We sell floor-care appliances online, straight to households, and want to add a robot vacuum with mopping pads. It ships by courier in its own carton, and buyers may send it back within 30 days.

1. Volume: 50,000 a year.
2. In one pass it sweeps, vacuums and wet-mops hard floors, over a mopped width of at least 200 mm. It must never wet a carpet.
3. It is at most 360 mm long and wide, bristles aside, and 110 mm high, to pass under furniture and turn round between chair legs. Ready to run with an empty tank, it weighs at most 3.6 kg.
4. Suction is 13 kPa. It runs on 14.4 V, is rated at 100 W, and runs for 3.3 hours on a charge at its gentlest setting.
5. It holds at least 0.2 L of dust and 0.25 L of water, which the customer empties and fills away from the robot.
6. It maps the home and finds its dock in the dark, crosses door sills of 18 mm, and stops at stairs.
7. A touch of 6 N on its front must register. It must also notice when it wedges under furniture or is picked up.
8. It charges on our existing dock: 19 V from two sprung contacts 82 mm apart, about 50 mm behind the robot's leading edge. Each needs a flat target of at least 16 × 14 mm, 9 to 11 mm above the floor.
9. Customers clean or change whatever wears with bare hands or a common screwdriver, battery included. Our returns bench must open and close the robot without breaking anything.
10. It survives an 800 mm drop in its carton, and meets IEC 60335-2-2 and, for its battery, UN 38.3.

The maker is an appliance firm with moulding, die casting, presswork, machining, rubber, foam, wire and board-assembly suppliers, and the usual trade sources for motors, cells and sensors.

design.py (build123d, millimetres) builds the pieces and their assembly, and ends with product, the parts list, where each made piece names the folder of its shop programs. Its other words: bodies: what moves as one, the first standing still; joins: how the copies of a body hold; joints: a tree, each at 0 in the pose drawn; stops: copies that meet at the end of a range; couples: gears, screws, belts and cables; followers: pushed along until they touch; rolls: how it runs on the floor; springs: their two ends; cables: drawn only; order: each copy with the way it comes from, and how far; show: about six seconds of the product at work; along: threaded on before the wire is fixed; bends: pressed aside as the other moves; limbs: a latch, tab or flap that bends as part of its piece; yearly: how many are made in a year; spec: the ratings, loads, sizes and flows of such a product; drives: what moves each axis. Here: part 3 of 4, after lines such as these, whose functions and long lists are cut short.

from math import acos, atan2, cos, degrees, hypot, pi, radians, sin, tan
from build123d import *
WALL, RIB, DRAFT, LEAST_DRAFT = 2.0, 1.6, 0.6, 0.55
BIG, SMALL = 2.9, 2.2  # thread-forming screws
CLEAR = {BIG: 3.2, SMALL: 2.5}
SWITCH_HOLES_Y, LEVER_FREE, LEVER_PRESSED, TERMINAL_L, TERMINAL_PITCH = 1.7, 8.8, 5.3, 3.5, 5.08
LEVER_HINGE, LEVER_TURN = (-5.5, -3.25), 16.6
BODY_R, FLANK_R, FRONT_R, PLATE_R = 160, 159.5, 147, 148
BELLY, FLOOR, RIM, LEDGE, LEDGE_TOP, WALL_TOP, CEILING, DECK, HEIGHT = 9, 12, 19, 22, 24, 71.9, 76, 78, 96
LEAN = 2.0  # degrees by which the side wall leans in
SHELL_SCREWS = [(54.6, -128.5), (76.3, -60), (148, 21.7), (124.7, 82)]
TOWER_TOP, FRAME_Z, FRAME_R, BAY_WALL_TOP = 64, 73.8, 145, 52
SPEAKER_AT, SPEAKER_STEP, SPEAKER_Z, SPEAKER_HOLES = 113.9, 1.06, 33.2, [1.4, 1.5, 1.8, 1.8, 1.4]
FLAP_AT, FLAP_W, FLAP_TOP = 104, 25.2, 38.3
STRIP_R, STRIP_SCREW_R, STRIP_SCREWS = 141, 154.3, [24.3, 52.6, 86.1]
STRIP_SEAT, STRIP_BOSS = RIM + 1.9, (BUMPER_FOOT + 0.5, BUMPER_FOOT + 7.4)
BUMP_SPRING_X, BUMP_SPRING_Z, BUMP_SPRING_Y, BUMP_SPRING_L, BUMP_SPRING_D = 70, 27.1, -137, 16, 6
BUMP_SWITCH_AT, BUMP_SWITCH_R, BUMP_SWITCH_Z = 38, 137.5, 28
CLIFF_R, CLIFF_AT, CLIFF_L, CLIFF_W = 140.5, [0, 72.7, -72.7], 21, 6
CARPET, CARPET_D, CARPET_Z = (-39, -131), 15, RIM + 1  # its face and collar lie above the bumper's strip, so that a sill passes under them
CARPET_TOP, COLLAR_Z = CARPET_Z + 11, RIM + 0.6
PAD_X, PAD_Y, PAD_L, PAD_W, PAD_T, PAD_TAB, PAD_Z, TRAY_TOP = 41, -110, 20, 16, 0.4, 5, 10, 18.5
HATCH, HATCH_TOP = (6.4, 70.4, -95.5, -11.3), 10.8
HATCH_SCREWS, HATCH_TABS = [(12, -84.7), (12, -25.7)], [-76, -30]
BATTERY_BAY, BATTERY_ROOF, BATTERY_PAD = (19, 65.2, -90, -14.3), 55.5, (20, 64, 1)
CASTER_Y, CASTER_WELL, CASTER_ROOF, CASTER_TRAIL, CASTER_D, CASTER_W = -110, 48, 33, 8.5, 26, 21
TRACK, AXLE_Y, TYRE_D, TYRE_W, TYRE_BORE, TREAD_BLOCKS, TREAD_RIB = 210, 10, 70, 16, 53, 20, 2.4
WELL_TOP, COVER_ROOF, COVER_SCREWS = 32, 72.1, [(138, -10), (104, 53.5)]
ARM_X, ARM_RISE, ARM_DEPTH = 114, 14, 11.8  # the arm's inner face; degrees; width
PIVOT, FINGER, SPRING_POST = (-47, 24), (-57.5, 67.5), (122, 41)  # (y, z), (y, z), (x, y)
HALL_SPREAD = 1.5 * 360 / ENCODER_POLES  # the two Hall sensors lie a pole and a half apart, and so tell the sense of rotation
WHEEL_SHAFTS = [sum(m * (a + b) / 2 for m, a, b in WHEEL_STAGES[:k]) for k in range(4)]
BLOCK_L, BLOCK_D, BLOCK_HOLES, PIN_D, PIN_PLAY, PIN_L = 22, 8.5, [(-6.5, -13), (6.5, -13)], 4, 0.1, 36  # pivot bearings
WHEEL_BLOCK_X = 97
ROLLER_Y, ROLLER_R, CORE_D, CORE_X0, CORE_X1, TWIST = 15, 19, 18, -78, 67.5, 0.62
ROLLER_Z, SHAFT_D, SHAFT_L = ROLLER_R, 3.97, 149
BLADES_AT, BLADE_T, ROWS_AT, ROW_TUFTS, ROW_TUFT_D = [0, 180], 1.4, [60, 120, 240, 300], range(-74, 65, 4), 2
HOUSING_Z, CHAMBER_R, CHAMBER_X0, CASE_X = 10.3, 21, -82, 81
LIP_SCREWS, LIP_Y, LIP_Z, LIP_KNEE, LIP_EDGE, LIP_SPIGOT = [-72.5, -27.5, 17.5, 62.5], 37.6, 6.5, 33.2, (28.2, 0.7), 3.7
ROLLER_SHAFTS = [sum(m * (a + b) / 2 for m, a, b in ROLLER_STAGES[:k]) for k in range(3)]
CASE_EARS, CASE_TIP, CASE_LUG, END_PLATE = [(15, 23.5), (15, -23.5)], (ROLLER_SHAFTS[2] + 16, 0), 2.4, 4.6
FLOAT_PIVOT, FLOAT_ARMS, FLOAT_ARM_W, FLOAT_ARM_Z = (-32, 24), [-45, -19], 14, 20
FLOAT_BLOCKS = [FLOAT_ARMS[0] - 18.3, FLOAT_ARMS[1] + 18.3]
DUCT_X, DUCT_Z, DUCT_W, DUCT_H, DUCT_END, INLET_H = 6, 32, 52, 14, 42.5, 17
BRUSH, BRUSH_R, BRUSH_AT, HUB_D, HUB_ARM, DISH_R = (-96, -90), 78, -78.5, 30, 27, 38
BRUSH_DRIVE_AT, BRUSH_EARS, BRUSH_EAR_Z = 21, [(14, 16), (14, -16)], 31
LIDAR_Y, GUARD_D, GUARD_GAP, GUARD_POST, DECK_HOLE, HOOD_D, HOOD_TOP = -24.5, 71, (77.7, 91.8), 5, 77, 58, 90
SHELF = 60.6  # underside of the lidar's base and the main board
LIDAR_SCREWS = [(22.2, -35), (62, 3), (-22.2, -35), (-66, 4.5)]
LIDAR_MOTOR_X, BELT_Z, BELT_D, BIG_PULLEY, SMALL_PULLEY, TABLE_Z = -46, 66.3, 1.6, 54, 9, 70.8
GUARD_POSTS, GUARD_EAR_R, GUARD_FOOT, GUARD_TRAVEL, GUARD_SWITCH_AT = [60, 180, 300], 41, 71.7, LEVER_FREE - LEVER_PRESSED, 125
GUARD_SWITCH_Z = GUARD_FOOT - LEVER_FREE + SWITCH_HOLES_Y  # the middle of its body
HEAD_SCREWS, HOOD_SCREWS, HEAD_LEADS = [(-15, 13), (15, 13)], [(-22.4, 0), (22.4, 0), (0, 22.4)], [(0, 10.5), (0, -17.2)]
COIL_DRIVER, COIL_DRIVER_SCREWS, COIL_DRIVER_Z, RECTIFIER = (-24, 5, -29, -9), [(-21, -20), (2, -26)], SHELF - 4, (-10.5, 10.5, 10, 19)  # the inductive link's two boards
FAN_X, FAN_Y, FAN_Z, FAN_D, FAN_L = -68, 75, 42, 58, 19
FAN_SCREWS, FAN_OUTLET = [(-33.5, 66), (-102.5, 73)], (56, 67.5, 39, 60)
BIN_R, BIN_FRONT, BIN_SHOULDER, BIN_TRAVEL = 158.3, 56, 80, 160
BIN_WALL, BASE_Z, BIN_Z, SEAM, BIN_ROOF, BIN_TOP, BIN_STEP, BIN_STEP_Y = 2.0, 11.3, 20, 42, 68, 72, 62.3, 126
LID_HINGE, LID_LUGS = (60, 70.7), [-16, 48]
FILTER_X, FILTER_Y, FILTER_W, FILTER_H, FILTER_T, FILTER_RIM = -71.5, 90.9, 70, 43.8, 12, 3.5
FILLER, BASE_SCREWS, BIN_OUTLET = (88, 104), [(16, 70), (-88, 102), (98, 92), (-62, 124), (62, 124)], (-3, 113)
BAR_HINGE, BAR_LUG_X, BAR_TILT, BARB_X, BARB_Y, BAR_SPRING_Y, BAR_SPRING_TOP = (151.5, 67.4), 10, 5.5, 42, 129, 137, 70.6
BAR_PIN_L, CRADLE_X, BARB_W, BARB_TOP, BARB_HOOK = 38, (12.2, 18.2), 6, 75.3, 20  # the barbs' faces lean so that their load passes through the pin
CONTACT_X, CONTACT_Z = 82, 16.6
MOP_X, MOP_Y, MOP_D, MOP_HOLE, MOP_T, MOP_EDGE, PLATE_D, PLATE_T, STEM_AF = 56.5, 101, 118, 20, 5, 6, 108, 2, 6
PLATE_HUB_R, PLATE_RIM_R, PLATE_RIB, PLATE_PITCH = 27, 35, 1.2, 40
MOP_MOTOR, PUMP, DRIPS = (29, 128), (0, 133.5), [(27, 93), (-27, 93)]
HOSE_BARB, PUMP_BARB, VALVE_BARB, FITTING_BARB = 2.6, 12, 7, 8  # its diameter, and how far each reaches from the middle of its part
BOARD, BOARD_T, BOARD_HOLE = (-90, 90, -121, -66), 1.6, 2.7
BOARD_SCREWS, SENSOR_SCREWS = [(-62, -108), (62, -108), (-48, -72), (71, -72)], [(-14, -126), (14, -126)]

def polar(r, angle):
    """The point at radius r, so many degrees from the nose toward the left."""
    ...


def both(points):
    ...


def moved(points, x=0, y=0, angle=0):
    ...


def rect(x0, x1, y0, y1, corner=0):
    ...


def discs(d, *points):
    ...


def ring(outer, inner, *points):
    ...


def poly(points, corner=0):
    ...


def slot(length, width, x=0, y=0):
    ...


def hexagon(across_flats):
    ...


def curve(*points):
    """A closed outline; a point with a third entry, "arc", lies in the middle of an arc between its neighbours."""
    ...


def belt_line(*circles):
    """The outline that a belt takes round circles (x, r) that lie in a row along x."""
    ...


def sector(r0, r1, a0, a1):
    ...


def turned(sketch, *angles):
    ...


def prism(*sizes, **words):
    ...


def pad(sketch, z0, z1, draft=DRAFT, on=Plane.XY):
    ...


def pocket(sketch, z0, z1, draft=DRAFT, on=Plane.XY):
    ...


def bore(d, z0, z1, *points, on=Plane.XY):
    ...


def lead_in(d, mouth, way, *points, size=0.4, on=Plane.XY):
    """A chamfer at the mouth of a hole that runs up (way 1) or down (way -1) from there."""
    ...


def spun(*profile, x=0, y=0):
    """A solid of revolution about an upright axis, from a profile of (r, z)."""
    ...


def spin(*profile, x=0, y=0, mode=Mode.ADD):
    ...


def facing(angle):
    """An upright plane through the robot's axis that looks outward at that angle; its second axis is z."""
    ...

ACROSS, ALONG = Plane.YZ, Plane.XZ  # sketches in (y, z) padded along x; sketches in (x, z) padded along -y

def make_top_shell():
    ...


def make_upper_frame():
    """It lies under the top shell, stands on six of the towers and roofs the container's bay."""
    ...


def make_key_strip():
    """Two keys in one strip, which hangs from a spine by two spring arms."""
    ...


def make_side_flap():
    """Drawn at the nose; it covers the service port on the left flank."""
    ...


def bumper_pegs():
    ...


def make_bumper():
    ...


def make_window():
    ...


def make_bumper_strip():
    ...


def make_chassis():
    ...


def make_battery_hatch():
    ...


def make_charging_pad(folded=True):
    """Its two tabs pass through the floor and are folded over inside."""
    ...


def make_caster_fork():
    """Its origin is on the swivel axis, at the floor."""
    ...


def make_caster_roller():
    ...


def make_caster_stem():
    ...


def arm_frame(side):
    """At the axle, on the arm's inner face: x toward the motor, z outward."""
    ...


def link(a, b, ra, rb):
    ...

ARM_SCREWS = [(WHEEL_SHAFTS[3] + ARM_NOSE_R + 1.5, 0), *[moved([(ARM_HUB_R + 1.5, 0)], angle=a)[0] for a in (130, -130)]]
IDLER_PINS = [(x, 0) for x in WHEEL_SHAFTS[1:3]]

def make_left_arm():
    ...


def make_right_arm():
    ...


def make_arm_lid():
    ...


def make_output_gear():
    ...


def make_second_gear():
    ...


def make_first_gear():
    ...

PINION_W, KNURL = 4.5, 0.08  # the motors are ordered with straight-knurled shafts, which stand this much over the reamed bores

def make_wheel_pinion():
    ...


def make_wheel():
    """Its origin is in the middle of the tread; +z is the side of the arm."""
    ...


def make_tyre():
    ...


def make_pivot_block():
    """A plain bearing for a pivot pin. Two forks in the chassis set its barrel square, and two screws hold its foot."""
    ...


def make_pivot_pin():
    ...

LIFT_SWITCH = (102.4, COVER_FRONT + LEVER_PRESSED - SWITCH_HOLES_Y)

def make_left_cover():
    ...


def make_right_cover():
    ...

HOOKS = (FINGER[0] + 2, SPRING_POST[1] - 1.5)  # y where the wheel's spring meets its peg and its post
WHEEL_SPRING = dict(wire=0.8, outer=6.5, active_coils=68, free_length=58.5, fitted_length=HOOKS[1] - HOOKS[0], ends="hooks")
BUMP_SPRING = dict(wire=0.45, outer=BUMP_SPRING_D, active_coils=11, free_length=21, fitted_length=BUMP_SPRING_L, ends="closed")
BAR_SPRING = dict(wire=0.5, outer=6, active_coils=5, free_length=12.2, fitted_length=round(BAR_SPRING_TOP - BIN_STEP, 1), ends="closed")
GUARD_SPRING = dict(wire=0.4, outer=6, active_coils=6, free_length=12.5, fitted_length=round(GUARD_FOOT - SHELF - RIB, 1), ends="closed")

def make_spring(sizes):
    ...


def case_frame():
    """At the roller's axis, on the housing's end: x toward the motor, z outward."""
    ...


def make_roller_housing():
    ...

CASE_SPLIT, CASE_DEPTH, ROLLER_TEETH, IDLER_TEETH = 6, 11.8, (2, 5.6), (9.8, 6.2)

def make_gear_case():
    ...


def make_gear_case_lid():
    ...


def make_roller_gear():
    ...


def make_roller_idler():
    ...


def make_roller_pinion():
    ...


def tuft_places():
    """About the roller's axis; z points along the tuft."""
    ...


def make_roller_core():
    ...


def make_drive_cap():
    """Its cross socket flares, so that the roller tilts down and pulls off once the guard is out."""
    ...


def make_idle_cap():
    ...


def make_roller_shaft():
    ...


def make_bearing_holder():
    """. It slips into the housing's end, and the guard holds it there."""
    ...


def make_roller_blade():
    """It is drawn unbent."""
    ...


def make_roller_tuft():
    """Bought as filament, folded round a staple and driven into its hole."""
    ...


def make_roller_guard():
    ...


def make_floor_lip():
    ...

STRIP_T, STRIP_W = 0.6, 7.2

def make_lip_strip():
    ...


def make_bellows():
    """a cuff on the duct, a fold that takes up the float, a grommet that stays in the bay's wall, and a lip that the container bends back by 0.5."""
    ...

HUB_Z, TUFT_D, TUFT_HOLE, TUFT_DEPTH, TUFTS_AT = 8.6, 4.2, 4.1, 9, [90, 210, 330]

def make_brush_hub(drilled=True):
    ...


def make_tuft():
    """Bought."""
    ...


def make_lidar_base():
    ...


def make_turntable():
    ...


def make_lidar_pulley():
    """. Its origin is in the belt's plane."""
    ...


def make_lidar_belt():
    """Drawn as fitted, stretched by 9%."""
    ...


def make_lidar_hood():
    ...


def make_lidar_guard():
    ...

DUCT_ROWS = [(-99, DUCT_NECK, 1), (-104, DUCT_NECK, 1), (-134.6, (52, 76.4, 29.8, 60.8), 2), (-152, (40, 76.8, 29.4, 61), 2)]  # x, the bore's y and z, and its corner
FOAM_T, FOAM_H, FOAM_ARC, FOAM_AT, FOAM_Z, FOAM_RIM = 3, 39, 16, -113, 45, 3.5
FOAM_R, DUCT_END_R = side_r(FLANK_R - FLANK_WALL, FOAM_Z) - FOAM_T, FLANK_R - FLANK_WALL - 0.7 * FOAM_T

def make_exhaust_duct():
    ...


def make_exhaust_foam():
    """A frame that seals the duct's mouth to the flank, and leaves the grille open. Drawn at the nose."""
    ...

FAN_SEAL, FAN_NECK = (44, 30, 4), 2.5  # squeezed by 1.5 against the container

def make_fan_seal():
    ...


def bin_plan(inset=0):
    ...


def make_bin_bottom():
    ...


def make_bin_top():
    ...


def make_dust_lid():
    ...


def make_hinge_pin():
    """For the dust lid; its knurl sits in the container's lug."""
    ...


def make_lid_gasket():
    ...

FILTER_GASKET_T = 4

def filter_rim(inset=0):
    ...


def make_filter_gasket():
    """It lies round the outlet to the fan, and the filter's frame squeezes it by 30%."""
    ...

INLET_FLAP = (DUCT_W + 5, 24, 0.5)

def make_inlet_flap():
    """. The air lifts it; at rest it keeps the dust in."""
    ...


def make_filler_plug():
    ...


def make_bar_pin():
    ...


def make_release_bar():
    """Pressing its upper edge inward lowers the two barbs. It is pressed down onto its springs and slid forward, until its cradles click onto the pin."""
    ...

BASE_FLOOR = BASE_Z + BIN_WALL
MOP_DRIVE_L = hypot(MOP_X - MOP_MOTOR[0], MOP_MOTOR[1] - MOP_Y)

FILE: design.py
MOP_DRIVE_HOLES, NOZZLE_D = [(15, 7), (15, -7)], 3


def mop_frame(side):
    """On a mop's axis, at the floor: x toward its motor."""
    return Location((side * MOP_X, MOP_Y, 0), (0, 0, degrees(atan2(MOP_MOTOR[1] - MOP_Y, side * (MOP_MOTOR[0] - MOP_X)))))


def contact_notch():
    return prism(rect(CONTACT_X - 10, CONTACT_X + 10, BIN_SHOULDER - 2, BIN_SHOULDER + 4), BIN_Z, BASE_FLOOR + 0.6)


def make_mop_base():
    with BuildPart() as part:
        pad(bin_plan(0.25), BIN_Z, BASE_Z)
        spin((142, BASE_Z), (160, BASE_Z), (160, 19.6), mode=Mode.SUBTRACT)
        add(prism(bin_plan(2), BIN_Z, BASE_FLOOR) - spun((141.6, BASE_FLOOR), (160, BASE_FLOOR), (160, 21.8)), mode=Mode.SUBTRACT)
        pad(sector(157, BODY_R, 172, 188), BIN_Z, 12.3)  # finger grip
        pocket(rect(-40, 40, 133.6, 134.4), BASE_Z, BASE_Z + 0.3, 0)  # a seam line between the mops
        # pillars, the pump's ring, sockets for the tee and the tank's valve, holes for the nozzles and the notch for the contacts
        pad(discs(5.4, *BASE_SCREWS), BASE_FLOOR, BIN_Z)
        pad(ring(18.2, 15.14, PUMP), BASE_FLOOR, BASE_FLOOR + 1.5, 0)
        lead_in(15.14, BASE_FLOOR + 1.5, -1, PUMP, size=0.3)
        pad(ring(8.6, 5.96, BIN_OUTLET) + Pos(0, DRIPS[0][1]) * (rect(-4.2, 4.2, -4.2, 4.2, 2) - rect(-2.98, 2.98, -2.98, 2.98, 1)), BASE_FLOOR, BASE_FLOOR + 1.6, 0)
        add(contact_notch(), mode=Mode.SUBTRACT)
        bore(CLEAR[SMALL], BASE_Z, BIN_Z, *BASE_SCREWS)
        bore(13.2, BASE_Z, BASE_FLOOR, *both([(MOP_X, MOP_Y)]))
        bore(NOZZLE_D - 0.05, BASE_Z, BASE_FLOOR, *DRIPS)
        bore(2.7, BASE_Z, BASE_FLOOR, *[tuple((mop_frame(s) * Pos(*p)).position)[:2] for s in (1, -1) for p in MOP_DRIVE_HOLES])
    return part.part


STEM_FOOT, STEM_TOP, MAGNET = 4.3, 16.6, (4, 3)


def make_mop_plate():
    top = MOP_T + PLATE_T
    with BuildPart() as part:
        pad(discs(PLATE_D), MOP_T, top, 0)
        fillet(part.edges().sort_by(Axis.Z)[-1], 0.8)
        pad(discs(MOP_HOLE - 0.4), MOP_T, 2.5, 2)
        pocket(discs(MOP_HOLE - 4), top, STEM_FOOT, 2)
        pad(hexagon(STEM_AF), STEM_FOOT, STEM_TOP, LEAST_DRAFT)
        bore(MAGNET[0] + 0.1, STEM_TOP, STEM_TOP - MAGNET[1])
        bore(2.2, STEM_TOP - MAGNET[1], 4.5)
        pad(ring(2 * PLATE_HUB_R, 2 * PLATE_HUB_R - 2.4), top, top + PLATE_RIB, 0)
        for angle in range(0, 360, PLATE_PITCH):  # water passes between the spokes to the pad
            pocket(sector(PLATE_HUB_R + 0.5, PLATE_RIM_R, angle + 4, angle + PLATE_PITCH - 4), top, MOP_T, 0)
            pad(poly([(PLATE_HUB_R - 0.6, top), (PLATE_RIM_R + 1, top), (PLATE_HUB_R, top + PLATE_RIB), (PLATE_HUB_R - 0.6, top + PLATE_RIB)]), -0.6, 0.6, 0, facing(angle - 90))
    return part.part


def make_mop_pad():
    r, seat, top = MOP_D / 2, PLATE_D / 2, MOP_T + PLATE_T - 0.4
    with BuildPart() as part:
        spin((MOP_HOLE / 2, 0), (r - 2 * MOP_EDGE, 0), (r - MOP_EDGE, 0.4), (r - MOP_EDGE * (1 - sin(pi / 4)), MOP_EDGE * (1 - cos(pi / 4)), "arc"), (r, MOP_EDGE), (r, top), (seat, top), (seat, MOP_T), (MOP_HOLE / 2, MOP_T))
    return part.part


# ---------------------------------------------------------------- main board
def board_outline():
    x0, x1, y0, y1 = BOARD
    return [(x0, y1), (x0, y0 + 21), (x0 + 24, y0), (x1 - 24, y0), (x1, y0 + 21), (x1, y1)]


def make_main_board():
    with BuildPart() as part:
        pad(poly(board_outline()), 0, BOARD_T, 0)
        bore(BOARD_HOLE, 0, BOARD_T, *BOARD_SCREWS)
    return part.part


# ---------------------------------------------------------------- bought parts, drawn simply
def make_screw(d, length, tapping=True):
    """A pan head with a cross recess: ISO 7049 tapping, or ISO 7045 metric."""
    head, high = (1.9 * d, 0.83 * d) if tapping else (2 * d, 0.82 * d)
    tip, point = (0.1 * d, 0.8 * d) if tapping else (0.38 * d, 0.12 * d)
    with BuildPart() as part:
        spin((0, -length), (tip, -length), (d / 2, point - length), (d / 2, 0), (head / 2, 0), (head / 2, 0.5 * high), (0.44 * head, 0.8 * high, "arc"), (0.32 * head, high), (0, high))
        pocket(turned(rect(-0.27 * head, 0.27 * head, -0.1 * d, 0.1 * d), 0, 90), high, 0.4 * high, 0)
    return part.part


def make_ring(outer, inner, width):
    with BuildPart() as part:
        pad(ring(outer, inner), 0, width, 0)
    return part.part


def make_dowel(d, length):
    with BuildPart() as part:
        pad(discs(d), 0, length, 0)
        chamfer(part.edges().filter_by(GeomType.CIRCLE), 0.1 * d)
    return part.part


def make_o_ring(inner, cord):
    with BuildPart() as part:
        Torus((inner + cord) / 2, cord / 2)
    return part.part


def make_e_clip():
    with BuildPart() as part:
        pad(ring(7, 3.2) - rect(0, 4, -1.35, 1.35), 0, 0.6, 0)
    return part.part


MOTORS = {  # can diameter and length, boss, shaft, its reach ahead and behind, screw circle, thread
    "370": (24.4, 30.8, 6.3, 2, 6.6, 37, 17, 2.5), "385": (27.7, 38, 10, 2.3, 10.1, 37, 16, 2.5), "300": (24.4, 12.5, 6.3, 2, 7.7, 11.5, 16, 2)}


def make_motor(size):
    d, length, boss, shaft, _, tail, circle, thread = MOTORS[size]
    with BuildPart() as part:
        pad(discs(d), 0, -length, 0)
        chamfer(part.edges().filter_by(GeomType.CIRCLE), 0.6)
        pad(discs(boss), 0, 1.4, 0)
        pad(rect(-9, -8, -1, 1) + rect(8, 9, -1, 1), -length, -length - 1.2, 0)
        bore(shaft + 0.06, 2, -tail - 0.1)
        bore(d - 8, -4.5, 2 - length)
        bore(thread, 0, -4, (0, circle / 2), (0, -circle / 2))
    return part.part


def motor_threads(size):
    circle, thread = MOTORS[size][6:]
    return [{"male": False, "d": thread, "pitch": {2: 0.4, 2.5: 0.45}[thread], "from": [0, s * circle / 2, 0], "to": [0, s * circle / 2, -4]} for s in (1, -1)]


def make_motor_shaft(size):
    d, length, _, shaft, ahead, tail = MOTORS[size][:6]
    with BuildPart() as part:
        pad(discs(shaft), ahead, -tail, 0)
        pad(discs(shaft + KNURL), ahead - 0.5, ahead - 4, 0)
        pad(discs(d - 8.8), -5, 2.5 - length, 0)
    return part.part


def make_encoder_board():
    with BuildPart() as part:
        pad(ring(22, 7), 0, -1.2, 0)
        pad(turned(rect(-2, 2, 7.4, 9), 90 - HALL_SPREAD / 2, 90 + HALL_SPREAD / 2), -1.2, -4.2, 0)
        pad(rect(-5, 5, -9.6, -7.2), -1.2, -4.6, 0)
    return part.part


BRUSH_DRIVE_L = 28


def make_brush_drive():
    with BuildPart() as part:
        pad(belt_line((0, 11.5), (BRUSH_DRIVE_L, 13)), LEDGE_TOP, BRUSH_EAR_Z + 2, 0)
        pad(Sketch() + [link((x, 0), (x, y), 5, 3.2) for x, y in BRUSH_EARS], BRUSH_EAR_Z, BRUSH_EAR_Z + 2, 0)
        pad(discs(24.4, (BRUSH_DRIVE_L, 0)), BRUSH_EAR_Z + 2, 52, 0)
        pad(discs(12), LEDGE_TOP, 20.5, 0)
        bore(6.6, 20, 30.1)
        bore(CLEAR[SMALL], BRUSH_EAR_Z, BRUSH_EAR_Z + 2, *BRUSH_EARS)
    return part.part


def make_brush_shaft():
    with BuildPart() as part:
        pad(discs(6.5), 20, 30, 0)
        pad(rect(-2.28, 2.28, -2.28, 2.28), 20, 12.5, 0)
        bore(2.5, 12.5, 18)
    return part.part


def make_mop_drive():
    with BuildPart() as part:
        pad(belt_line((0, 11.5), (MOP_DRIVE_L, 10)), BASE_FLOOR, BASE_FLOOR + 1.6, 0)
        pad(belt_line((0, 11.5), (MOP_DRIVE_L, 13)), BASE_FLOOR + 1.6, BIN_Z - 0.1, 0)
        pad(discs(24.4, (MOP_DRIVE_L, 0)), BIN_Z - 0.1, 50.7, 0)
        pad(discs(13), BASE_FLOOR, 9.2, 0)
        bore(9.6, 9, 19.1)
        bore(2.5, BASE_FLOOR, BASE_FLOOR + 4.5, *MOP_DRIVE_HOLES)
    return part.part


def make_mop_socket():
    with BuildPart() as part:
        pad(discs(9.5), 8.6, 19, 0)
        pocket(hexagon(STEM_AF + 0.03), STEM_FOOT, STEM_TOP, LEAST_DRAFT)  # tapered like the plate's stem, so that the mop cannot rock
    return part.part


def make_pump():
    with BuildPart() as part:
        pad(discs(15.2), BASE_FLOOR, 43, 0)
        pad(discs(HOSE_BARB, *both([(3, CONTACT_Z)])), 0, PUMP_BARB, 0, ALONG)
    return part.part


def make_strainer():
    """An elbow with a strainer and a check valve. It stands in the mop base, and enters the tank's floor as that is screwed on."""
    with BuildPart() as part:
        pad(discs(4), BIN_Z, BIN_Z + 3.4, 0)
        chamfer(part.edges().sort_by(Axis.Z)[-1], 0.6)
        pad(discs(7.4), BIN_Z, BIN_Z - 0.8, 0)
        pad(discs(6), BIN_Z, BASE_FLOOR, 0)
        pad(discs(HOSE_BARB, (0, CONTACT_Z)), 0, -VALVE_BARB, 0, ALONG)
        bore(2, CONTACT_Z - 0.8, BIN_Z + 3.4)
        bore(1.4, 0, -VALVE_BARB, (0, CONTACT_Z), on=ALONG)
    return part.part


def make_tee():
    with BuildPart() as part:
        pad(rect(-3, 3, -3, 3, 1), BASE_FLOOR, CONTACT_Z + 2.4, 0)
        pad(discs(HOSE_BARB, (0, CONTACT_Z)), -FITTING_BARB, FITTING_BARB, 0, ACROSS)
        pad(discs(HOSE_BARB, (0, CONTACT_Z)), 0, -FITTING_BARB, 0, ALONG)
        bore(1.4, -FITTING_BARB, FITTING_BARB, (0, CONTACT_Z), on=ACROSS)
        bore(1.2, 0, -FITTING_BARB, (0, CONTACT_Z), on=ALONG)
    return part.part


def make_nozzle():
    """An elbow whose spout passes through the mop base, so that the water leaves outside, over the mop's plate. The tank's floor keeps it in."""
    with BuildPart() as part:
        pad(discs(5), BASE_FLOOR, BIN_Z - 0.2, 0)
        pad(discs(NOZZLE_D), BASE_FLOOR, BASE_Z - 1.8, 0)
        chamfer(part.edges().sort_by(Axis.Z)[0], 0.5)
        pad(discs(HOSE_BARB, (0, CONTACT_Z)), 0, -FITTING_BARB, 0, ACROSS)
        bore(1.4, 0, -FITTING_BARB, (0, CONTACT_Z), on=ACROSS)
        bore(1, BASE_Z - 1.8, CONTACT_Z)
    return part.part


def make_filter():
    """The mesh that keeps fluff off its pleats is left out."""
    (x0, x1, z0, z1), pleats = filter_rim(FILTER_RIM - 0.5), 30
    fold = [(x0 + (x1 - x0) * k / (2 * pleats), 4.7 * (-1) ** k) for k in range(2 * pleats + 1)]
    with BuildPart() as part:
        pad(rect(*filter_rim()) - rect(*filter_rim(FILTER_RIM)), -FILTER_T / 2, FILTER_T / 2, 0, ALONG)
        chamfer(part.edges().filter_by(Axis.X).group_by(Axis.Z)[0], 1.4)
        pad(poly([(x, y + 1.2) for x, y in fold] + [(x, y - 1.2) for x, y in fold[::-1]]), z0, z1, 0)
    return part.part


def make_blower():
    """Its origin is in the middle of its inlet, which faces +y."""
    y0, y1, z0, z1 = (v - o for v, o in zip(FAN_OUTLET, (FAN_Y, FAN_Y, FAN_Z, FAN_Z)))
    ears = moved(FAN_SCREWS, -FAN_X, -FAN_Y)
    with BuildPart() as part:
        pad(discs(FAN_D), 0, FAN_L, 0, ALONG)
        fillet(part.edges().filter_by(GeomType.CIRCLE), 2.5)
        pad(rect(y0, y1, z0, z1, 1), -5, DUCT_ROWS[1][0] - FAN_X, 0, ACROSS)
        pad(Sketch() + [link((0.6 * x, -5), (x, y), 4, 3.2) for x, y in ears] & rect(-50, 50, -13, 3), 0, 2, 0)
        pad(discs(FAN_SEAL[0]), 0, -FAN_NECK, 0, ALONG)
        pad(discs(30), FAN_L, FAN_L + 8, 0, ALONG)
        pad(rect(-16, 16, -14, 16, 5), FAN_L + 8, FAN_L + 9.6, 0, ALONG)
        pocket(discs(FAN_D - 3.6), 1.5, FAN_L - 1.5, 0, ALONG)
        pocket(rect(y0 + 1.5, y1 - 1.2, z0 + 1.2, z1 - 1.2), -5, -40, 0, ACROSS)
        bore(26, -FAN_NECK, 1.5, on=ALONG)
        bore(3.06, FAN_L - 2, FAN_L + 7.1, on=ALONG)
        bore(CLEAR[BIG], 0, 2, *ears)
    return part.part


def make_impeller():
    vane = curve((9, 0), (17, 4.4, "arc"), (20.5, 11), (19.8, 11.4), (16.4, 5, "arc"), (8.8, 0.8))
    with BuildPart() as part:
        pad(discs(47), 11, 12.2, 0, ALONG)
        pad(turned(vane, *range(0, 360, 40)), 2.5, 11, 0, ALONG)
        pad(discs(3), 8, FAN_L + 7, 0, ALONG)
    return part.part


def make_battery():
    """Four 21700 cells in a square, with their protection board, in a sleeve; its lead ends in a keyed, latching JST VH plug."""
    with BuildPart() as part:
        pad(rect(-22, 22, 0, 44, 10.5), -36.8, 36.8, 0, ALONG)
        fillet(part.faces().filter_by(Axis.Y).edges(), 1.5)
    return part.part


def make_battery_pad():
    with BuildPart() as part:
        pad(rect(-BATTERY_PAD[0] / 2, BATTERY_PAD[0] / 2, -BATTERY_PAD[1] / 2, BATTERY_PAD[1] / 2, 2), 0, BATTERY_PAD[2], 0)
    return part.part


def make_micro_switch():
    """Its plunger lies under the lever, and is left out."""
    with BuildPart() as part:
        pad(rect(-6.4, 6.4, -3.25, 3.25), 0, 5.8, 0)
        pad(Sketch() + [rect(x - 0.2, x + 0.2, 3.25, 3.25 + TERMINAL_L) for x in (-TERMINAL_PITCH, 0, TERMINAL_PITCH)], 2, 3.8, 0)
        bore(2, 0, 5.8, *both([(3.25, SWITCH_HOLES_Y)]))
    return part.part


def make_switch_lever():
    (x, y), tip = LEVER_HINGE, SWITCH_HOLES_Y - LEVER_FREE
    with BuildPart() as part:
        pad(poly([(-6.4, y), (x, y), (6.4, tip + 0.3), (6.3, tip), (x - 0.05, y - 0.3), (-6.4, y - 0.3)]), 1.1, 4.7, 0)
    return part.part


def make_cliff_sensor():
    with BuildPart() as part:
        pad(slot(CLIFF_L, CLIFF_W), RIM + 1.2, LEDGE_TOP, 0)
        pad(slot(CLIFF_L + 1.6, CLIFF_W + 0.8), LEDGE_TOP, 31, 0)
        pad(discs(4.6, *both([(4.6, 0)])), RIM + 1.2, RIM + 0.7, 30)
    return part.part


def make_carpet_sensor():
    with BuildPart() as part:
        pad(discs(CARPET_D), CARPET_Z, CARPET_TOP, 0)
        pad(slot(CARPET_D + 2.6, 5), CARPET_TOP, CARPET_TOP + 1, 0)
        chamfer(part.edges().sort_by(Axis.Z)[0], 0.4)
    return part.part


def make_front_sensor():
    with BuildPart() as part:
        pad(rect(-28, 28, -145, -130, 2), 39, 62, 0)
        pad(Sketch() + [rect(x - 3.5, x + 3.5, -131, y + 3.5, 1) for x, y in SENSOR_SCREWS], 42, 44, 0)
        pad(discs(8, (0, 50)) + discs(6, *both([(21, 50)])) + discs(5, *both([(9, 57.5)])), 145, 147, 0, ALONG)
        bore(CLEAR[SMALL], 42, 44, *SENSOR_SCREWS)
    return part.part


def make_optical_head():
    with BuildPart() as part:
        pad(rect(-18.5, 18.5, -18, 9, 3), TABLE_Z, 85.5, 0)
        pad(Sketch() + [rect(x - 3, x + 3, 6, y + 3, 1) for x, y in HEAD_SCREWS], TABLE_Z, TABLE_Z + 1.5, 0)
        pad(discs(11, (7.5, 79.8)) + discs(8, (-9, 81)), 18, 24, 0, ALONG)
        bore(8.5, 23, 24, (7.5, 79.8), on=ALONG)
        bore(4, 22, 24, (-9, 81), on=ALONG)
        bore(CLEAR[SMALL], TABLE_Z, TABLE_Z + 1.5, *HEAD_SCREWS)
    return part.part


def make_coil_driver():
    """It drives the fixed coil at 150 kHz from 5 V, and reads the infrared link."""
    x0, x1, y0, y1 = COIL_DRIVER
    with BuildPart() as part:
        pad(rect(*COIL_DRIVER, 1), COIL_DRIVER_Z, COIL_DRIVER_Z - 1, 0)
        pad(rect(x0 + 7, x1 - 7, y0 + 3, y1 - 3), COIL_DRIVER_Z - 1, COIL_DRIVER_Z - 4, 0)
        bore(CLEAR[SMALL], COIL_DRIVER_Z, COIL_DRIVER_Z - 1, *COIL_DRIVER_SCREWS)
    return part.part


def make_coil_rectifier():
    """It turns the second coil's current into 5 V for the head. The head's two screws hold it."""
    x0, x1, y0, y1 = RECTIFIER
    with BuildPart() as part:
        pad(rect(HEAD_SCREWS[0][0] - 3, HEAD_SCREWS[1][0] + 3, y0, y1, 2.8), TABLE_Z + 1.5, TABLE_Z + 2.3, 0)
        pad(rect(x0, x1, y0 + 1, y1 - 1), TABLE_Z + 2.3, TABLE_Z + 5.3, 0)
        bore(CLEAR[SMALL], TABLE_Z + 1.5, TABLE_Z + 2.3, *HEAD_SCREWS)
    return part.part


def make_angle_gate():
    with BuildPart() as part:
        pad(rect(-22.4, -16.8, 63.6, TABLE_Z - RIB) - rect(-20.8, -18.3, 63, 65.6), -1.6, 1.6, 0, ACROSS)
    return part.part


def make_speaker():
    with BuildPart() as part:
        pad(rect(-10, 10, 23.2, 43.2, 2), 149, 153.6, 0, ALONG)
        bore(15, 152.8, 153.6, (0, SPEAKER_Z), on=ALONG)
    return part.part


def make_service_port():
    """The main switch and a USB-C socket."""
    with BuildPart() as part:
        pad(rect(-8.5, 8.5, 23.2, 37, 1), 149, 153.6, 0, ALONG)
        pocket(slot(8.4, 2.6, -1.5, 29), 149.8, 153.6, 0, ALONG)
        bore(2.1, 149, 153.6, (5, 26), on=ALONG)
        pad(rect(1, 4, 32, 34.5), 153.6, 155.6, 0, ALONG)
    return part.part


def make_spring_contacts():
    with BuildPart() as part:
        pad(rect(-10, 10, 74, 78.4), CONTACT_Z - 2.6, 19.5, 0)
        pad(rect(-12, 12, 68, 75, 1.5), 18, 19.5, 0)
        pad(discs(1.5, *[(x - 7.5, CONTACT_Z) for x in range(0, 16, 3)]), -78.4, -BIN_SHOULDER - 0.3, 0, ALONG)
        bore(CLEAR[SMALL], 18, 19.5, *both([(9, 71)]))
    return part.part


def make_contact_pads():
    with BuildPart() as part:
        pad(rect(-9.9, 9.9, BIN_SHOULDER + 0.3, BIN_SHOULDER + 4), BASE_FLOOR + 0.6, BIN_Z, 0)
        pad(rect(-11.5, 11.5, BIN_SHOULDER + 2.2, BIN_SHOULDER + 4), BASE_FLOOR, BIN_Z, 0)
    return part.part


# ---------------------------------------------------------------- the robot
def aimed(origin, way, x_dir=None):
    return Plane(origin, x_dir=x_dir, z_dir=way).location


SIDES = (1, -1)  # first the left copy, then the right
UPWARD = Rot(180, 0, 0)  # a screw driven from below
ARMS, MOPS, CASE = [arm_frame(s) for s in SIDES], [mop_frame(s) for s in SIDES], case_frame()
WHEEL_MOTORS = [arm * Pos(WHEEL_SHAFTS[3], 0, 0) for arm in ARMS]
ROLLER, ROLLER_MOTOR = Pos(0, ROLLER_Y, ROLLER_Z), CASE * Pos(ROLLER_SHAFTS[2], 0, 0)
IDLE_END = aimed((CORE_X0, ROLLER_Y, ROLLER_Z), (-1, 0, 0), (0, -1, 0))
LIDAR, CASTER, FAN = Pos(0, LIDAR_Y, 0), Pos(0, CASTER_Y, 0), Pos(FAN_X, FAN_Y, FAN_Z)
LIDAR_MOTOR, TABLE = LIDAR * Pos(LIDAR_MOTOR_X, 0, SHELF), LIDAR * Rot(0, 0, 180)
HUB, BRUSH_DRIVE = Location((*BRUSH, 0), (0, 0, BRUSH_AT)), Location((*BRUSH, 0), (0, 0, BRUSH_DRIVE_AT))
BLOCKS = [Pos(s * WHEEL_BLOCK_X, *PIVOT) for s in SIDES] + [Pos(x, *FLOAT_PIVOT) for x in FLOAT_BLOCKS]
GUARD_EARS = [LIDAR * Pos(*polar(GUARD_EAR_R, a), 0) for a in GUARD_POSTS]
SWITCHES = [Pos(LIFT_SWITCH[0], LIFT_SWITCH[1], COVER_ROOF - 5.8), Location((-LIFT_SWITCH[0], LIFT_SWITCH[1], COVER_ROOF), (0, 180, 0)),
            Rot(0, 0, BUMP_SWITCH_AT) * Pos(0, -BUMP_SWITCH_R, BUMP_SWITCH_Z), Rot(0, 0, -BUMP_SWITCH_AT) * Location((0, -BUMP_SWITCH_R, BUMP_SWITCH_Z + 5.8), (0, 180, 0)),
            LIDAR * Rot(0, 0, GUARD_SWITCH_AT) * Location((0, -44, GUARD_SWITCH_Z), (-90, 0, 0))]
HINGES = [aimed((x - s * 2, *LID_HINGE), (s, 0, 0)) for x, s in zip(LID_LUGS, SIDES)]
BATTERY = Pos((BATTERY_BAY[0] + BATTERY_BAY[1]) / 2, (BATTERY_BAY[2] + BATTERY_BAY[3]) / 2, HATCH_TOP + 0.7)

if __name__ == "__main__":
    big_screw, small_screw, long_screw, motor_screw = make_screw(BIG, 9.5), make_screw(SMALL, 6.5), make_screw(SMALL, 13), make_screw(2.5, 4, False)
    base_screw = make_screw(SMALL, 16)
    drive_screw, lidar_motor_screw, hub_screw, washer = make_screw(2.5, 5, False), make_screw(2, 4, False), make_screw(2.5, 6, False), make_ring(6, 2.7, 0.5)
    arm_lid, output_gear, second_gear, first_gear, wheel_pinion = make_arm_lid(), make_output_gear(), make_second_gear(), make_first_gear(), make_wheel_pinion()

    wheel, tyre, wheel_motor, wheel_motor_shaft = make_wheel(), make_tyre(), make_motor("370"), make_motor_shaft("370")
    encoder_board, encoder_magnet, gear_pin, hinge_pin = make_encoder_board(), make_ring(13, MOTORS["370"][3] - 0.03, 2), make_dowel(2, 14), make_hinge_pin()
    outer_688, inner_688, outer_687, inner_687 = make_ring(16, 10.7, 5), make_ring(10.6, 8, 5), make_ring(14, 9.3, 5), make_ring(9.2, 7, 5)
    pivot_block, pivot_pin, micro_switch, switch_lever = make_pivot_block(), make_pivot_pin(), make_micro_switch(), make_switch_lever()
    wheel_spring, bump_spring, guard_spring, bar_spring = make_spring(WHEEL_SPRING), make_spring(BUMP_SPRING), make_spring(GUARD_SPRING), make_spring(BAR_SPRING)
    blade, roller_tuft, tuft, cliff_sensor, charging_pad, coil = make_roller_blade(), make_roller_tuft(), make_tuft(), make_cliff_sensor(), make_charging_pad(), make_ring(13, 3, 3)
    mop_drive, mop_socket, mop_plate, mop_pad, magnet, nozzle = make_mop_drive(), make_mop_socket(), make_mop_plate(), make_mop_pad(), make_dowel(*MAGNET), make_nozzle()
    assembly = Compound(children=[
        Location() * make_chassis(),  # Chassis-1
        Location() * make_top_shell(),  # Top shell-1
        Location() * make_upper_frame(),  # Upper frame-1
        *[Pos(x, y, TOWER_TOP - WALL) * UPWARD * big_screw for x, y in both(SHELL_SCREWS)],  # Shell screw
        Location() * make_key_strip(),  # Key strip-1
        Rot(0, 0, FLAP_AT) * make_side_flap(),  # Side flap-1
        Location() * make_bumper(),  # Bumper-1
        Location() * make_window(),  # Front window-1
        Location() * make_bumper_strip(),  # Bumper strip-1
        *[Pos(x, y, STRIP_SEAT) * UPWARD * small_screw for x, y in both([polar(STRIP_SCREW_R, a) for a in STRIP_SCREWS])],  # Strip screw
        *[aimed((x, BUMP_SPRING_Y, z), (0, 1, 0)) * bump_spring for x, z in bumper_pegs()],  # Bumper spring
        Location() * make_battery_hatch(),  # Battery hatch-1
        *[Pos(x, y, HATCH_TOP + 0.3) * UPWARD * small_screw for x, y in HATCH_SCREWS],  # Hatch screw
        BATTERY * make_battery(),  # Battery-1
        BATTERY * Pos(0, 0, -0.7) * make_battery_pad(),  # Battery pad-1
        *[Pos(s * PAD_X, PAD_Y, PAD_Z) * charging_pad for s in SIDES],  # Charging pad
        *[Rot(0, 0, a) * Pos(0, -CLIFF_R, 0) * cliff_sensor for a in CLIFF_AT],  # Cliff sensor
        Pos(*CARPET, 0) * make_carpet_sensor(),  # Carpet sensor-1
        Location() * make_front_sensor(),  # Front sensor-1
        *[Pos(x, y, 44) * small_screw for x, y in SENSOR_SCREWS],  # Sensor screw
        *[place * micro_switch for place in SWITCHES],  # Micro switch
        *[place * switch_lever for place in SWITCHES],  # Switch lever
        Rot(0, 0, SPEAKER_AT) * make_speaker(),  # Speaker-1
        Rot(0, 0, FLAP_AT) * make_service_port(),  # Service port-1
        Pos(0, 0, SHELF) * make_main_board(),  # Main board-1
        *[Pos(x, y, SHELF + BOARD_T) * small_screw for x, y in BOARD_SCREWS],  # Board screw
        CASTER * make_caster_fork(),  # Caster fork-1
        CASTER * aimed((0, -CASTER_TRAIL, CASTER_D / 2), (1, 0, 0)) * make_caster_roller(),  # Caster roller-1
        CASTER * aimed((-15, -CASTER_TRAIL, CASTER_D / 2), (1, 0, 0)) * make_dowel(3, 30),  # Caster axle-1
        CASTER * Pos(0, 0, CASTER_ROOF - 5.8) * make_caster_stem(),  # Caster stem-1
        CASTER * Pos(0, 0, CASTER_ROOF + 9.225) * make_e_clip(),  # Caster clip-1
        ARMS[0] * make_left_arm(),  # Left wheel arm-1
        ARMS[1] * make_right_arm(),  # Right wheel arm-1
        *[arm * Pos(0, 0, ARM_DEPTH) * arm_lid for arm in ARMS],  # Arm lid
        *[arm * Pos(x, y, ARM_DEPTH + RIB) * small_screw for arm in ARMS for x, y in ARM_SCREWS],  # Arm lid screw
        *[arm * output_gear for arm in ARMS],  # Output gear
        *[arm * Pos(WHEEL_SHAFTS[1], 0, 0) * second_gear for arm in ARMS],  # Second gear
        *[arm * Pos(WHEEL_SHAFTS[2], 0, 0) * first_gear for arm in ARMS],  # First gear
        *[arm * Pos(x, y, -1.1) * gear_pin for arm in ARMS for x, y in IDLER_PINS],  # Gear pin
        *[place * Pos(0, 0, 2) * wheel_pinion for place in WHEEL_MOTORS],  # Wheel pinion
        *[place * wheel_motor for place in WHEEL_MOTORS],  # Wheel motor
        *[place * wheel_motor_shaft for place in WHEEL_MOTORS],  # Wheel motor rotor
        *[place * Pos(0, s * 8.5, RIB) * motor_screw for place in WHEEL_MOTORS for s in SIDES],  # Wheel motor screw
        *[place * Location((0, 0, -32), (0, 0, turn)) * encoder_board for place, turn in zip(WHEEL_MOTORS, (0, 180))],  # Encoder board
        *[place * Pos(0, 0, -36.6) * encoder_magnet for place in WHEEL_MOTORS],  # Encoder magnet
        *[arm * Pos(0, 0, -5) * outer_688 for arm in ARMS],  # Wheel bearing outer ring
        *[arm * Pos(0, 0, -5) * inner_688 for arm in ARMS],  # Wheel bearing inner ring
        *[arm * Pos(0, 0, TRACK / 2 - ARM_X) * wheel for arm in ARMS],  # Wheel
        *[arm * Pos(0, 0, TRACK / 2 - ARM_X) * tyre for arm in ARMS],  # Tyre
        *[arm * Pos(0, 0, TRACK / 2 - ARM_X - 5) * UPWARD * big_screw for arm in ARMS],  # Wheel screw
        *[place * pivot_block for place in BLOCKS],  # Pivot block
        *[place * aimed((-s * (BLOCK_L / 2 + 0.2), 0, 0), (s, 0, 0)) * pivot_pin for place, s in zip(BLOCKS, 2 * SIDES)],  # Pivot pin
        *[place * Pos(x, y, 2.5) * big_screw for place in BLOCKS for x, y in BLOCK_HOLES],  # Block screw
        *[aimed((s * SPRING_POST[0], HOOKS[0], FINGER[1]), (0, 1, 0)) * wheel_spring for s in SIDES],  # Wheel spring
        Location() * make_left_cover(),  # Left wheel cover-1
        Location() * make_right_cover(),  # Right wheel cover-1
        *[Pos(x, y, WELL_TOP + 1.8) * big_screw for x, y in both(COVER_SCREWS)],  # Cover screw
        Location() * make_roller_housing(),  # Roller housing-1
        Location() * make_bellows(),  # Bellows-1
        Location() * make_roller_guard(),  # Roller guard-1
        Location() * make_floor_lip(),  # Floor lip-1
        Pos(0, LIP_Y, LIP_Z - 1 - STRIP_T) * make_lip_strip(),  # Lip strip-1
        *[Pos(x, LIP_Y, LIP_Z - 1 - STRIP_T) * UPWARD * small_screw for x in LIP_SCREWS],  # Lip screw
        CASE * make_gear_case(),  # Gear case-1
        CASE * Pos(0, 0, CASE_SPLIT) * make_gear_case_lid(),  # Gear case lid-1
        *[CASE * Pos(x, y, CASE_SPLIT + CASE_LUG) * long_screw for x, y in CASE_EARS],  # Case screw
        CASE * Pos(*CASE_TIP, CASE_SPLIT + RIB) * small_screw,  # Case lid screw-1
        CASE * make_roller_gear(),  # Roller gear-1
        CASE * Pos(ROLLER_SHAFTS[1], 0, 0) * make_roller_idler(),  # Roller idler-1
        CASE * Pos(ROLLER_SHAFTS[1], 0, -0.9) * make_dowel(2, 12),  # Idler pin-1
        ROLLER_MOTOR * Pos(0, 0, 5.5) * make_roller_pinion(),  # Roller pinion-1
        ROLLER_MOTOR * make_motor("385"),  # Roller motor-1
        ROLLER_MOTOR * make_motor_shaft("385"),  # Roller motor rotor-1
        *[ROLLER_MOTOR * Pos(0, s * 8, 1.5) * motor_screw for s in SIDES],  # Roller motor screw
        *[CASE * Pos(0, 0, z) * outer_687 for z in (-3.5, -10)],  # Gear bearing outer ring
        *[CASE * Pos(0, 0, z) * inner_687 for z in (-3.5, -10)],  # Gear bearing inner ring
        ROLLER * make_roller_core(),  # Roller core-1
        CASE * Pos(0, 0, CORE_X1 - CASE_X) * make_drive_cap(),  # Drive cap-1
        IDLE_END * Pos(0, 0, 9.1 - SHAFT_L) * make_roller_shaft(),  # Roller shaft-1
        IDLE_END * make_idle_cap(),  # Idle cap-1
        IDLE_END * Pos(0, 0, 5) * make_bearing_holder(),  # Bearing holder-1
        IDLE_END * Pos(0, 0, 5) * make_ring(9, 5.7, 4),  # Idle bearing outer ring-1
        IDLE_END * Pos(0, 0, 5) * make_ring(5.6, 4, 4),  # Idle bearing inner ring-1
        *[ROLLER * Rot(a, 0, 0) * blade for a in BLADES_AT],  # Roller blade
        *[ROLLER * place * roller_tuft for place in tuft_places()],  # Roller tuft
        BRUSH_DRIVE * make_brush_drive(),  # Side brush gearmotor-1
        HUB * make_brush_shaft(),  # Side brush shaft-1
        *[BRUSH_DRIVE * Pos(x, y, BRUSH_EAR_Z + 2) * small_screw for x, y in BRUSH_EARS],  # Gearmotor screw
        HUB * make_brush_hub(),  # Side brush hub-1
        *[HUB * Rot(0, 0, a - 90) * tuft for a in TUFTS_AT],  # Bristle tuft
        HUB * Pos(0, 0, 10.5) * UPWARD * hub_screw,  # Hub screw-1
        LIDAR * make_lidar_base(),  # Lidar base-1
        *[LIDAR * Pos(x, y, SHELF + RIB) * small_screw for x, y in LIDAR_SCREWS],  # Lidar screw
        LIDAR * Pos(0, 0, SHELF + RIB + 1) * make_ring(19.9, 17, 5),  # Lidar bearing inner ring-1
        LIDAR * Pos(0, 0, SHELF + RIB + 1) * make_ring(26, 20, 5),  # Lidar bearing outer ring-1
        TABLE * make_turntable(),  # Turntable-1
        *[LIDAR * Pos(0, 0, z) * coil for z in (SHELF + RIB, TABLE_Z - RIB - 3)],  # Coupling coil
        TABLE * make_angle_gate(),  # Angle gate-1
        TABLE * make_optical_head(),  # Lidar head-1
        TABLE * make_coil_rectifier(),  # Coil rectifier-1
        *[TABLE * Pos(x, y, TABLE_Z + 2.3) * small_screw for x, y in HEAD_SCREWS],  # Head screw
        LIDAR * make_coil_driver(),  # Coil driver-1
        *[LIDAR * Pos(x, y, COIL_DRIVER_Z - 1) * UPWARD * small_screw for x, y in COIL_DRIVER_SCREWS],  # Driver screw
        TABLE * make_lidar_hood(),  # Lidar hood-1
        *[TABLE * Pos(x, y, TABLE_Z - RIB) * UPWARD * small_screw for x, y in HOOD_SCREWS],  # Hood screw
        LIDAR_MOTOR * make_motor("300"),  # Lidar motor-1
        LIDAR_MOTOR * make_motor_shaft("300"),  # Lidar motor rotor-1
        *[LIDAR_MOTOR * Pos(0, s * 8, RIB) * lidar_motor_screw for s in SIDES],  # Lidar motor screw
        LIDAR * Pos(LIDAR_MOTOR_X, 0, BELT_Z) * make_lidar_pulley(),  # Lidar pulley-1
        LIDAR * Pos(0, 0, BELT_Z) * make_lidar_belt(),  # Lidar belt-1
        LIDAR * make_lidar_guard(),  # Lidar guard-1
        *[ear * Pos(0, 0, SHELF + RIB) * guard_spring for ear in GUARD_EARS],  # Guard spring
        *[ear * Pos(0, 0, GUARD_FOOT + 1.5) * washer for ear in GUARD_EARS],  # Guard washer
        *[ear * Pos(0, 0, GUARD_FOOT + 2) * small_screw for ear in GUARD_EARS],  # Guard screw
        FAN * make_blower(),  # Blower-1
        FAN * make_impeller(),  # Impeller-1
        *[Pos(x, y, FAN_Z + 2) * big_screw for x, y in FAN_SCREWS],  # Blower screw
        FAN * Location((0, FAN_NECK, 0), (-90, 0, 0)) * make_fan_seal(),  # Fan seal-1
        Location() * make_exhaust_duct(),  # Exhaust duct-1
        Rot(0, 0, FOAM_AT) * Location((0, -FOAM_R, FOAM_Z), (-LEAN, 0, 0)) * Pos(0, FOAM_R, 0) * make_exhaust_foam(),  # Exhaust foam-1
        Pos(CONTACT_X, 0, 0) * make_spring_contacts(),  # Spring contacts-1
        *[Pos(CONTACT_X + s * 9, 71, 19.5) * small_screw for s in SIDES],  # Contact screw
        Location() * make_bin_bottom(),  # Container bottom-1
        Location() * make_bin_top(),  # Container top-1
        Location() * make_dust_lid(),  # Dust lid-1
        Pos(0, 0, BIN_ROOF) * make_lid_gasket(),  # Lid gasket-1
        *[place * hinge_pin for place in HINGES],  # Hinge pin
        Location((DUCT_X, BIN_FRONT + BIN_WALL + 0.2 + INLET_FLAP[2], DUCT_Z - DUCT_H / 2 - 1.5), (90, 0, 0)) * make_inlet_flap(),  # Inlet flap-1
        Pos(FILTER_X, FILTER_Y, BIN_Z + BIN_WALL) * make_filter(),  # HEPA filter-1
        Location((FILTER_X, BIN_SHOULDER + BIN_WALL + 0.1 + FILTER_GASKET_T, BIN_Z + BIN_WALL), (90, 0, 0)) * make_filter_gasket(),  # Filter gasket-1
        Pos(*FILLER, BIN_ROOF) * make_filler_plug(),  # Filler plug-1
        Location() * make_release_bar(),  # Release bar-1
        aimed((-BAR_PIN_L / 2, *BAR_HINGE), (1, 0, 0)) * make_bar_pin(),  # Bar pin-1
        *[Pos(s * BARB_X, BAR_SPRING_Y, BIN_STEP) * bar_spring for s in SIDES],  # Bar spring
        Location() * make_mop_base(),  # Mop base-1
        *[Pos(x, y, BASE_Z) * UPWARD * base_screw for x, y in BASE_SCREWS],  # Base screw
        Pos(CONTACT_X, 0, 0) * make_contact_pads(),  # Contact pads-1
        Pos(*PUMP, 0) * make_pump(),  # Water pump-1
        Pos(*BIN_OUTLET, 0) * make_strainer(),  # Tank valve-1
        Pos(*BIN_OUTLET, BIN_Z + 0.65) * make_o_ring(4, 1),  # Valve seal-1
        Pos(0, DRIPS[0][1], 0) * make_tee(),  # Hose tee-1
        *[Location((x, y, 0), (0, 0, turn)) * nozzle for (x, y), turn in zip(DRIPS, (0, 180))],  # Drip nozzle
        *[mop * mop_drive for mop in MOPS],  # Mop gearmotor
        *[mop * mop_socket for mop in MOPS],  # Mop socket
        *[mop * Pos(x, y, BASE_Z) * UPWARD * drive_screw for mop in MOPS for x, y in MOP_DRIVE_HOLES],  # Mop drive screw
        *[mop * mop_plate for mop in MOPS],  # Mop plate
        *[mop * Pos(0, 0, STEM_TOP - MAGNET[1]) * magnet for mop in MOPS],  # Mop magnet
        *[mop * mop_pad for mop in MOPS],  # Mop pad
    ])


# ---------------------------------------------------------------- the product
def made(material, finish, **more):
    return {"material": material, "finish": finish, **more}


def bought(name, finish=None, grams=None, material=None, **more):
    return {"bought": name, **{k: v for k, v in (("finish", finish), ("grams", grams), ("material", material)) if v}, **more}


def each(piece, *numbers):
    return [f"{piece}-{n}" for n in numbers or (1,)]


def copies(*pieces, n=1):
    return [f"{piece}-{n}" for piece in pieces]


def spot(place):
    return [round(v, 3) for v in place.position]


def tapped(d, start, end):
    return {"male": False, "d": d, "pitch": 0.45, "from": list(start), "to": list(end)}


WHITE, GREY, DARK, BLACK, SMOKED, IVORY = "#f1f1f1 plastic", "#cfd0d2 plastic", "#4b4c4f plastic", "#121214 plastic", "#55575b plastic", "#eee9dc plastic"
X, Y, Z, LEFT, RIGHT, BACK, AHEAD, UP, DOWN = [1, 0, 0], [0, 1, 0], [0, 0, 1], [1, 0, 0], [-1, 0, 0], [0, 1, 0], [0, -1, 0], [0, 0, 1], [0, 0, -1]
WHEEL_MOTOR_NAME, ROLLER_MOTOR_NAME, LIDAR_MOTOR_NAME = (f"brushed DC motor {size} with knurled shaft and suppression capacitor" for size in ("RC-370 14.4 V 4 W", "RS-385 14.4 V 14 W", "RF-300 5 V 0.4 W"))
BRUSH_DRIVE_NAME, MOP_DRIVE_NAME = "geared DC motor 14.4 V 2 W 40:1 with suppression capacitor", "geared DC motor 14.4 V 4 W 50:1 with suppression capacitor"
BLOWER_NAME, SWITCH_NAME = "brushless fan motor 14.4 V 70 W 13 kPa, in its scroll, with driver and Hall encoder", "lever micro switch D2F-L 30 V 0.1 A"

pieces = {
    "Chassis": made("PC-ABS V0", GREY), "Top shell": made("PC-ABS", WHITE), "Upper frame": made("PC-ABS V0", BLACK), "Key strip": made("ABS", WHITE), "Side flap": made("TPE", WHITE),
    "Bumper": made("PC-ABS", WHITE), "Front window": made("PC", BLACK), "Bumper strip": made("ABS", GREY), "Bumper spring": made("spring steel", "steel"),
    "Battery hatch": made("PC-ABS V0", GREY), "Battery pad": made("foam", "black rubber"), "Charging pad": made("brass C260", "nickel", set=True), "Main board": made("FR4", "green plastic"),
    "Caster fork": made("PA6", DARK), "Caster roller": made("acetal (POM)", DARK), "Caster stem": made("cold-heading steel C10C", "zinc steel"),
    "Left wheel arm": made("PC-ABS", DARK), "Right wheel arm": made("PC-ABS", DARK), "Arm lid": made("PC-ABS", DARK),
    "Output gear": made("acetal (POM)", IVORY), "Second gear": made("PA6", IVORY), "First gear": made("acetal (POM)", IVORY), "Wheel pinion": made("brass C360", "brass"),
    "Wheel": made("ABS", DARK), "Tyre": made("TPE", "#38393b plastic"), "Pivot block": made("acetal (POM)", BLACK), "Pivot pin": made("cold-heading steel C10C", "zinc steel"),
    "Wheel spring": made("spring steel", "steel"), "Left wheel cover": made("ABS", BLACK), "Right wheel cover": made("ABS", BLACK),
    "Roller housing": made("ABS", BLACK), "Bellows": made("rubber EPDM", "black rubber"), "Roller guard": made("ABS", "#66676a plastic"),
    "Floor lip": made("rubber EPDM", "#55565a plastic"), "Lip strip": made("stainless steel 304", "stainless steel"),
    "Gear case": made("PC-ABS", GREY), "Gear case lid": made("PC-ABS", GREY), "Roller gear": made("PA6", IVORY), "Roller idler": made("acetal (POM)", IVORY), "Roller pinion": made("brass C360", "brass"),
    "Roller core": made("ABS", DARK), "Roller shaft": made("stainless steel 304", "stainless steel"), "Drive cap": made("ABS", DARK), "Idle cap": made("ABS", DARK), "Bearing holder": made("ABS", DARK), "Roller blade": made("rubber NR", "#66676a plastic"),
    "Side brush hub": made("TPU", DARK),
    "Lidar base": made("PC-ABS", BLACK), "Turntable": made("PC-ABS", BLACK), "Lidar hood": made("PC", BLACK), "Lidar pulley": made("brass C360", "brass"),
    "Lidar guard": made("PC-ABS", WHITE), "Guard spring": made("spring steel", "steel"),
    "Fan seal": made("foam", "black rubber"), "Exhaust duct": made("rubber EPDM", "black rubber"), "Exhaust foam": made("foam", "black rubber"),
    "Container bottom": made("PC", SMOKED), "Container top": made("PC", SMOKED), "Dust lid": made("PC", SMOKED), "Hinge pin": made("stainless steel 304", "stainless steel"),
    "Lid gasket": made("foam", "black rubber"), "Filter gasket": made("foam", "black rubber"),
    "Inlet flap": made("rubber NR", "black rubber", flexible=True), "Filler plug": made("silicone", GREY), "Release bar": made("PC-ABS", WHITE), "Bar spring": made("stainless steel 304", "stainless steel"),
    "Bar pin": made("stainless steel 304", "stainless steel"),
    "Mop base": made("ABS", "#38393b plastic"), "Mop plate": made("ABS", GREY), "Mop pad": made("felt", "#929294 felt"),
}
for name, piece in pieces.items():
    piece["folder"] = name.lower().replace(" ", "_")
pieces |= {f"{name} screw": bought("TAPPING 2.9x9.5", "blackened steel") for name in ("Shell", "Wheel", "Block", "Cover", "Blower")}
pieces |= {f"{name} screw": bought("TAPPING 2.2x6.5") for name in ("Strip", "Hatch", "Sensor", "Board", "Arm lid", "Lip", "Case lid", "Gearmotor", "Lidar", "Head", "Hood", "Guard", "Contact", "Driver")}
pieces |= {f"{name} bearing {part} ring": bought(f"BEARING {size}") for name, size in (("Wheel", 688), ("Idle", 684), ("Lidar", 6803)) for part in ("inner", "outer")}
pieces |= {
    **{f"Gear bearing {part} ring": bought("sealed ball bearing 687-2RS, 7 x 14 x 5", "steel", grams, "steel") for part, grams in (("inner", 1), ("outer", 2))},
    "Case screw": bought("TAPPING 2.2x13"), "Base screw": bought("TAPPING 2.2x16", "stainless steel"), "Guard washer": bought("ISO7089 M2.5"),
    "Wheel motor screw": bought("ISO7045 M2.5x4 with nylon patch"), "Roller motor screw": bought("ISO7045 M2.5x4 with nylon patch"), "Lidar motor screw": bought("ISO7045 M2x4 with nylon patch"),
    "Mop drive screw": bought("ISO7045 M2.5x5 with nylon patch", "stainless steel"), "Hub screw": bought("ISO7045 M2.5x6 with nylon patch"),
    "Gear pin": bought("ISO2338 2x14"), "Idler pin": bought("ISO2338 2x12"), "Caster axle": bought("ISO2338 3x30"), "Caster clip": bought("DIN6799 3.2"), "Mop magnet": bought("MAGNET 4x3"),
    "Battery": bought("lithium-ion battery pack 14.4 V 5 Ah 72 Wh, four 21700 cells, with protection board, thermistor and a lead with a JST VH plug", "#2f7fd0 plastic", 325),
    "Valve seal": bought("ORING 4x1", "black rubber", material="rubber EPDM"),
    "Wheel motor": bought(WHEEL_MOTOR_NAME, "zinc steel", 38, "steel", threads=motor_threads("370")), "Wheel motor rotor": bought(WHEEL_MOTOR_NAME, "steel", 16, "steel"),
    "Roller motor": bought(ROLLER_MOTOR_NAME, "zinc steel", 58, "steel", threads=motor_threads("385")), "Roller motor rotor": bought(ROLLER_MOTOR_NAME, "steel", 24, "steel"),
    "Lidar motor": bought(LIDAR_MOTOR_NAME, "zinc steel", 15, "steel", threads=motor_threads("300")), "Lidar motor rotor": bought(LIDAR_MOTOR_NAME, "steel", 6, "steel"),
    "Encoder board": bought("Hall encoder board 5 V for a 370 motor, two channels in quadrature", "green plastic", 2), "Encoder magnet": bought("eight-pole encoder magnet 13 x 2", "black plastic", 1),
    "Side brush gearmotor": bought(BRUSH_DRIVE_NAME, DARK, 52), "Side brush shaft": bought(BRUSH_DRIVE_NAME, "steel", 4, "steel", threads=[tapped(2.5, (0, 0, 12.5), (0, 0, 18))]),
    "Mop gearmotor": bought(MOP_DRIVE_NAME, DARK, 82, threads=[tapped(2.5, (*p, BASE_FLOOR), (*p, BASE_FLOOR + 4.5)) for p in MOP_DRIVE_HOLES]), "Mop socket": bought(MOP_DRIVE_NAME, "steel", 4, "steel"),
    "Blower": bought(BLOWER_NAME, IVORY, 150), "Impeller": bought(BLOWER_NAME, BLACK, 30),
    "Water pump": bought("diaphragm water pump 14.4 V 0.7 W", IVORY, 16), "Tank valve": bought("hose elbow with strainer and check valve for 3 mm hose", IVORY, 1, "acetal (POM)"), "Hose tee": bought("hose tee for 3 mm hose", IVORY, 0.5, "acetal (POM)"),
    "Drip nozzle": bought("hose elbow with 1 mm drip spout, for 3 mm hose", IVORY, 0.3, "acetal (POM)"),
    "HEPA filter": bought("mini-pleat HEPA filter H13 70 x 44 x 12, 0.023 m2, with a mesh pre-filter", "white plastic", 15),
    "Bristle tuft": bought("nylon bristle tuft 60 long, in a barbed ferrule", "#dcdcdc plastic", 0.7, "PA6"), "Roller tuft": bought("nylon bristle tuft 2 x 13, staple-set", DARK, 0.03, "PA6"),
    "Lidar head": bought("lidar triangulation head 5 V, class 1 laser and line sensor", BLACK, 24), "Angle gate": bought("slotted optical encoder gate", BLACK, 0.3),
    "Coil driver": bought("wireless power transmitter module 5 V 2 W 150 kHz, with infrared data receiver", "green plastic", 3),
    "Coil rectifier": bought("wireless power receiver module 5 V 0.3 A, with rectifier, regulator and infrared data sender", "green plastic", 1.5),
    "Coupling coil": bought("ferrite coupling coil 13 x 3 with infrared data link", "copper", 2), "Lidar belt": bought("round belt 1.6 x 186", "black rubber", 0.5, "rubber NBR"),
    "Front sensor": bought("laser obstacle sensor with infrared wall sensor and dock receivers 5 V", BLACK, 26), "Cliff sensor": bought("infrared cliff sensor 3.3 V", "#2c2d30 plastic", 3),
    "Carpet sensor": bought("ultrasonic carpet sensor 300 kHz 3.3 V", GREY, 5), "Speaker": bought("speaker 20 x 20, 8 ohm 1 W", BLACK, 6), "Service port": bought("main switch with USB-C socket and serial bridge", BLACK, 4),
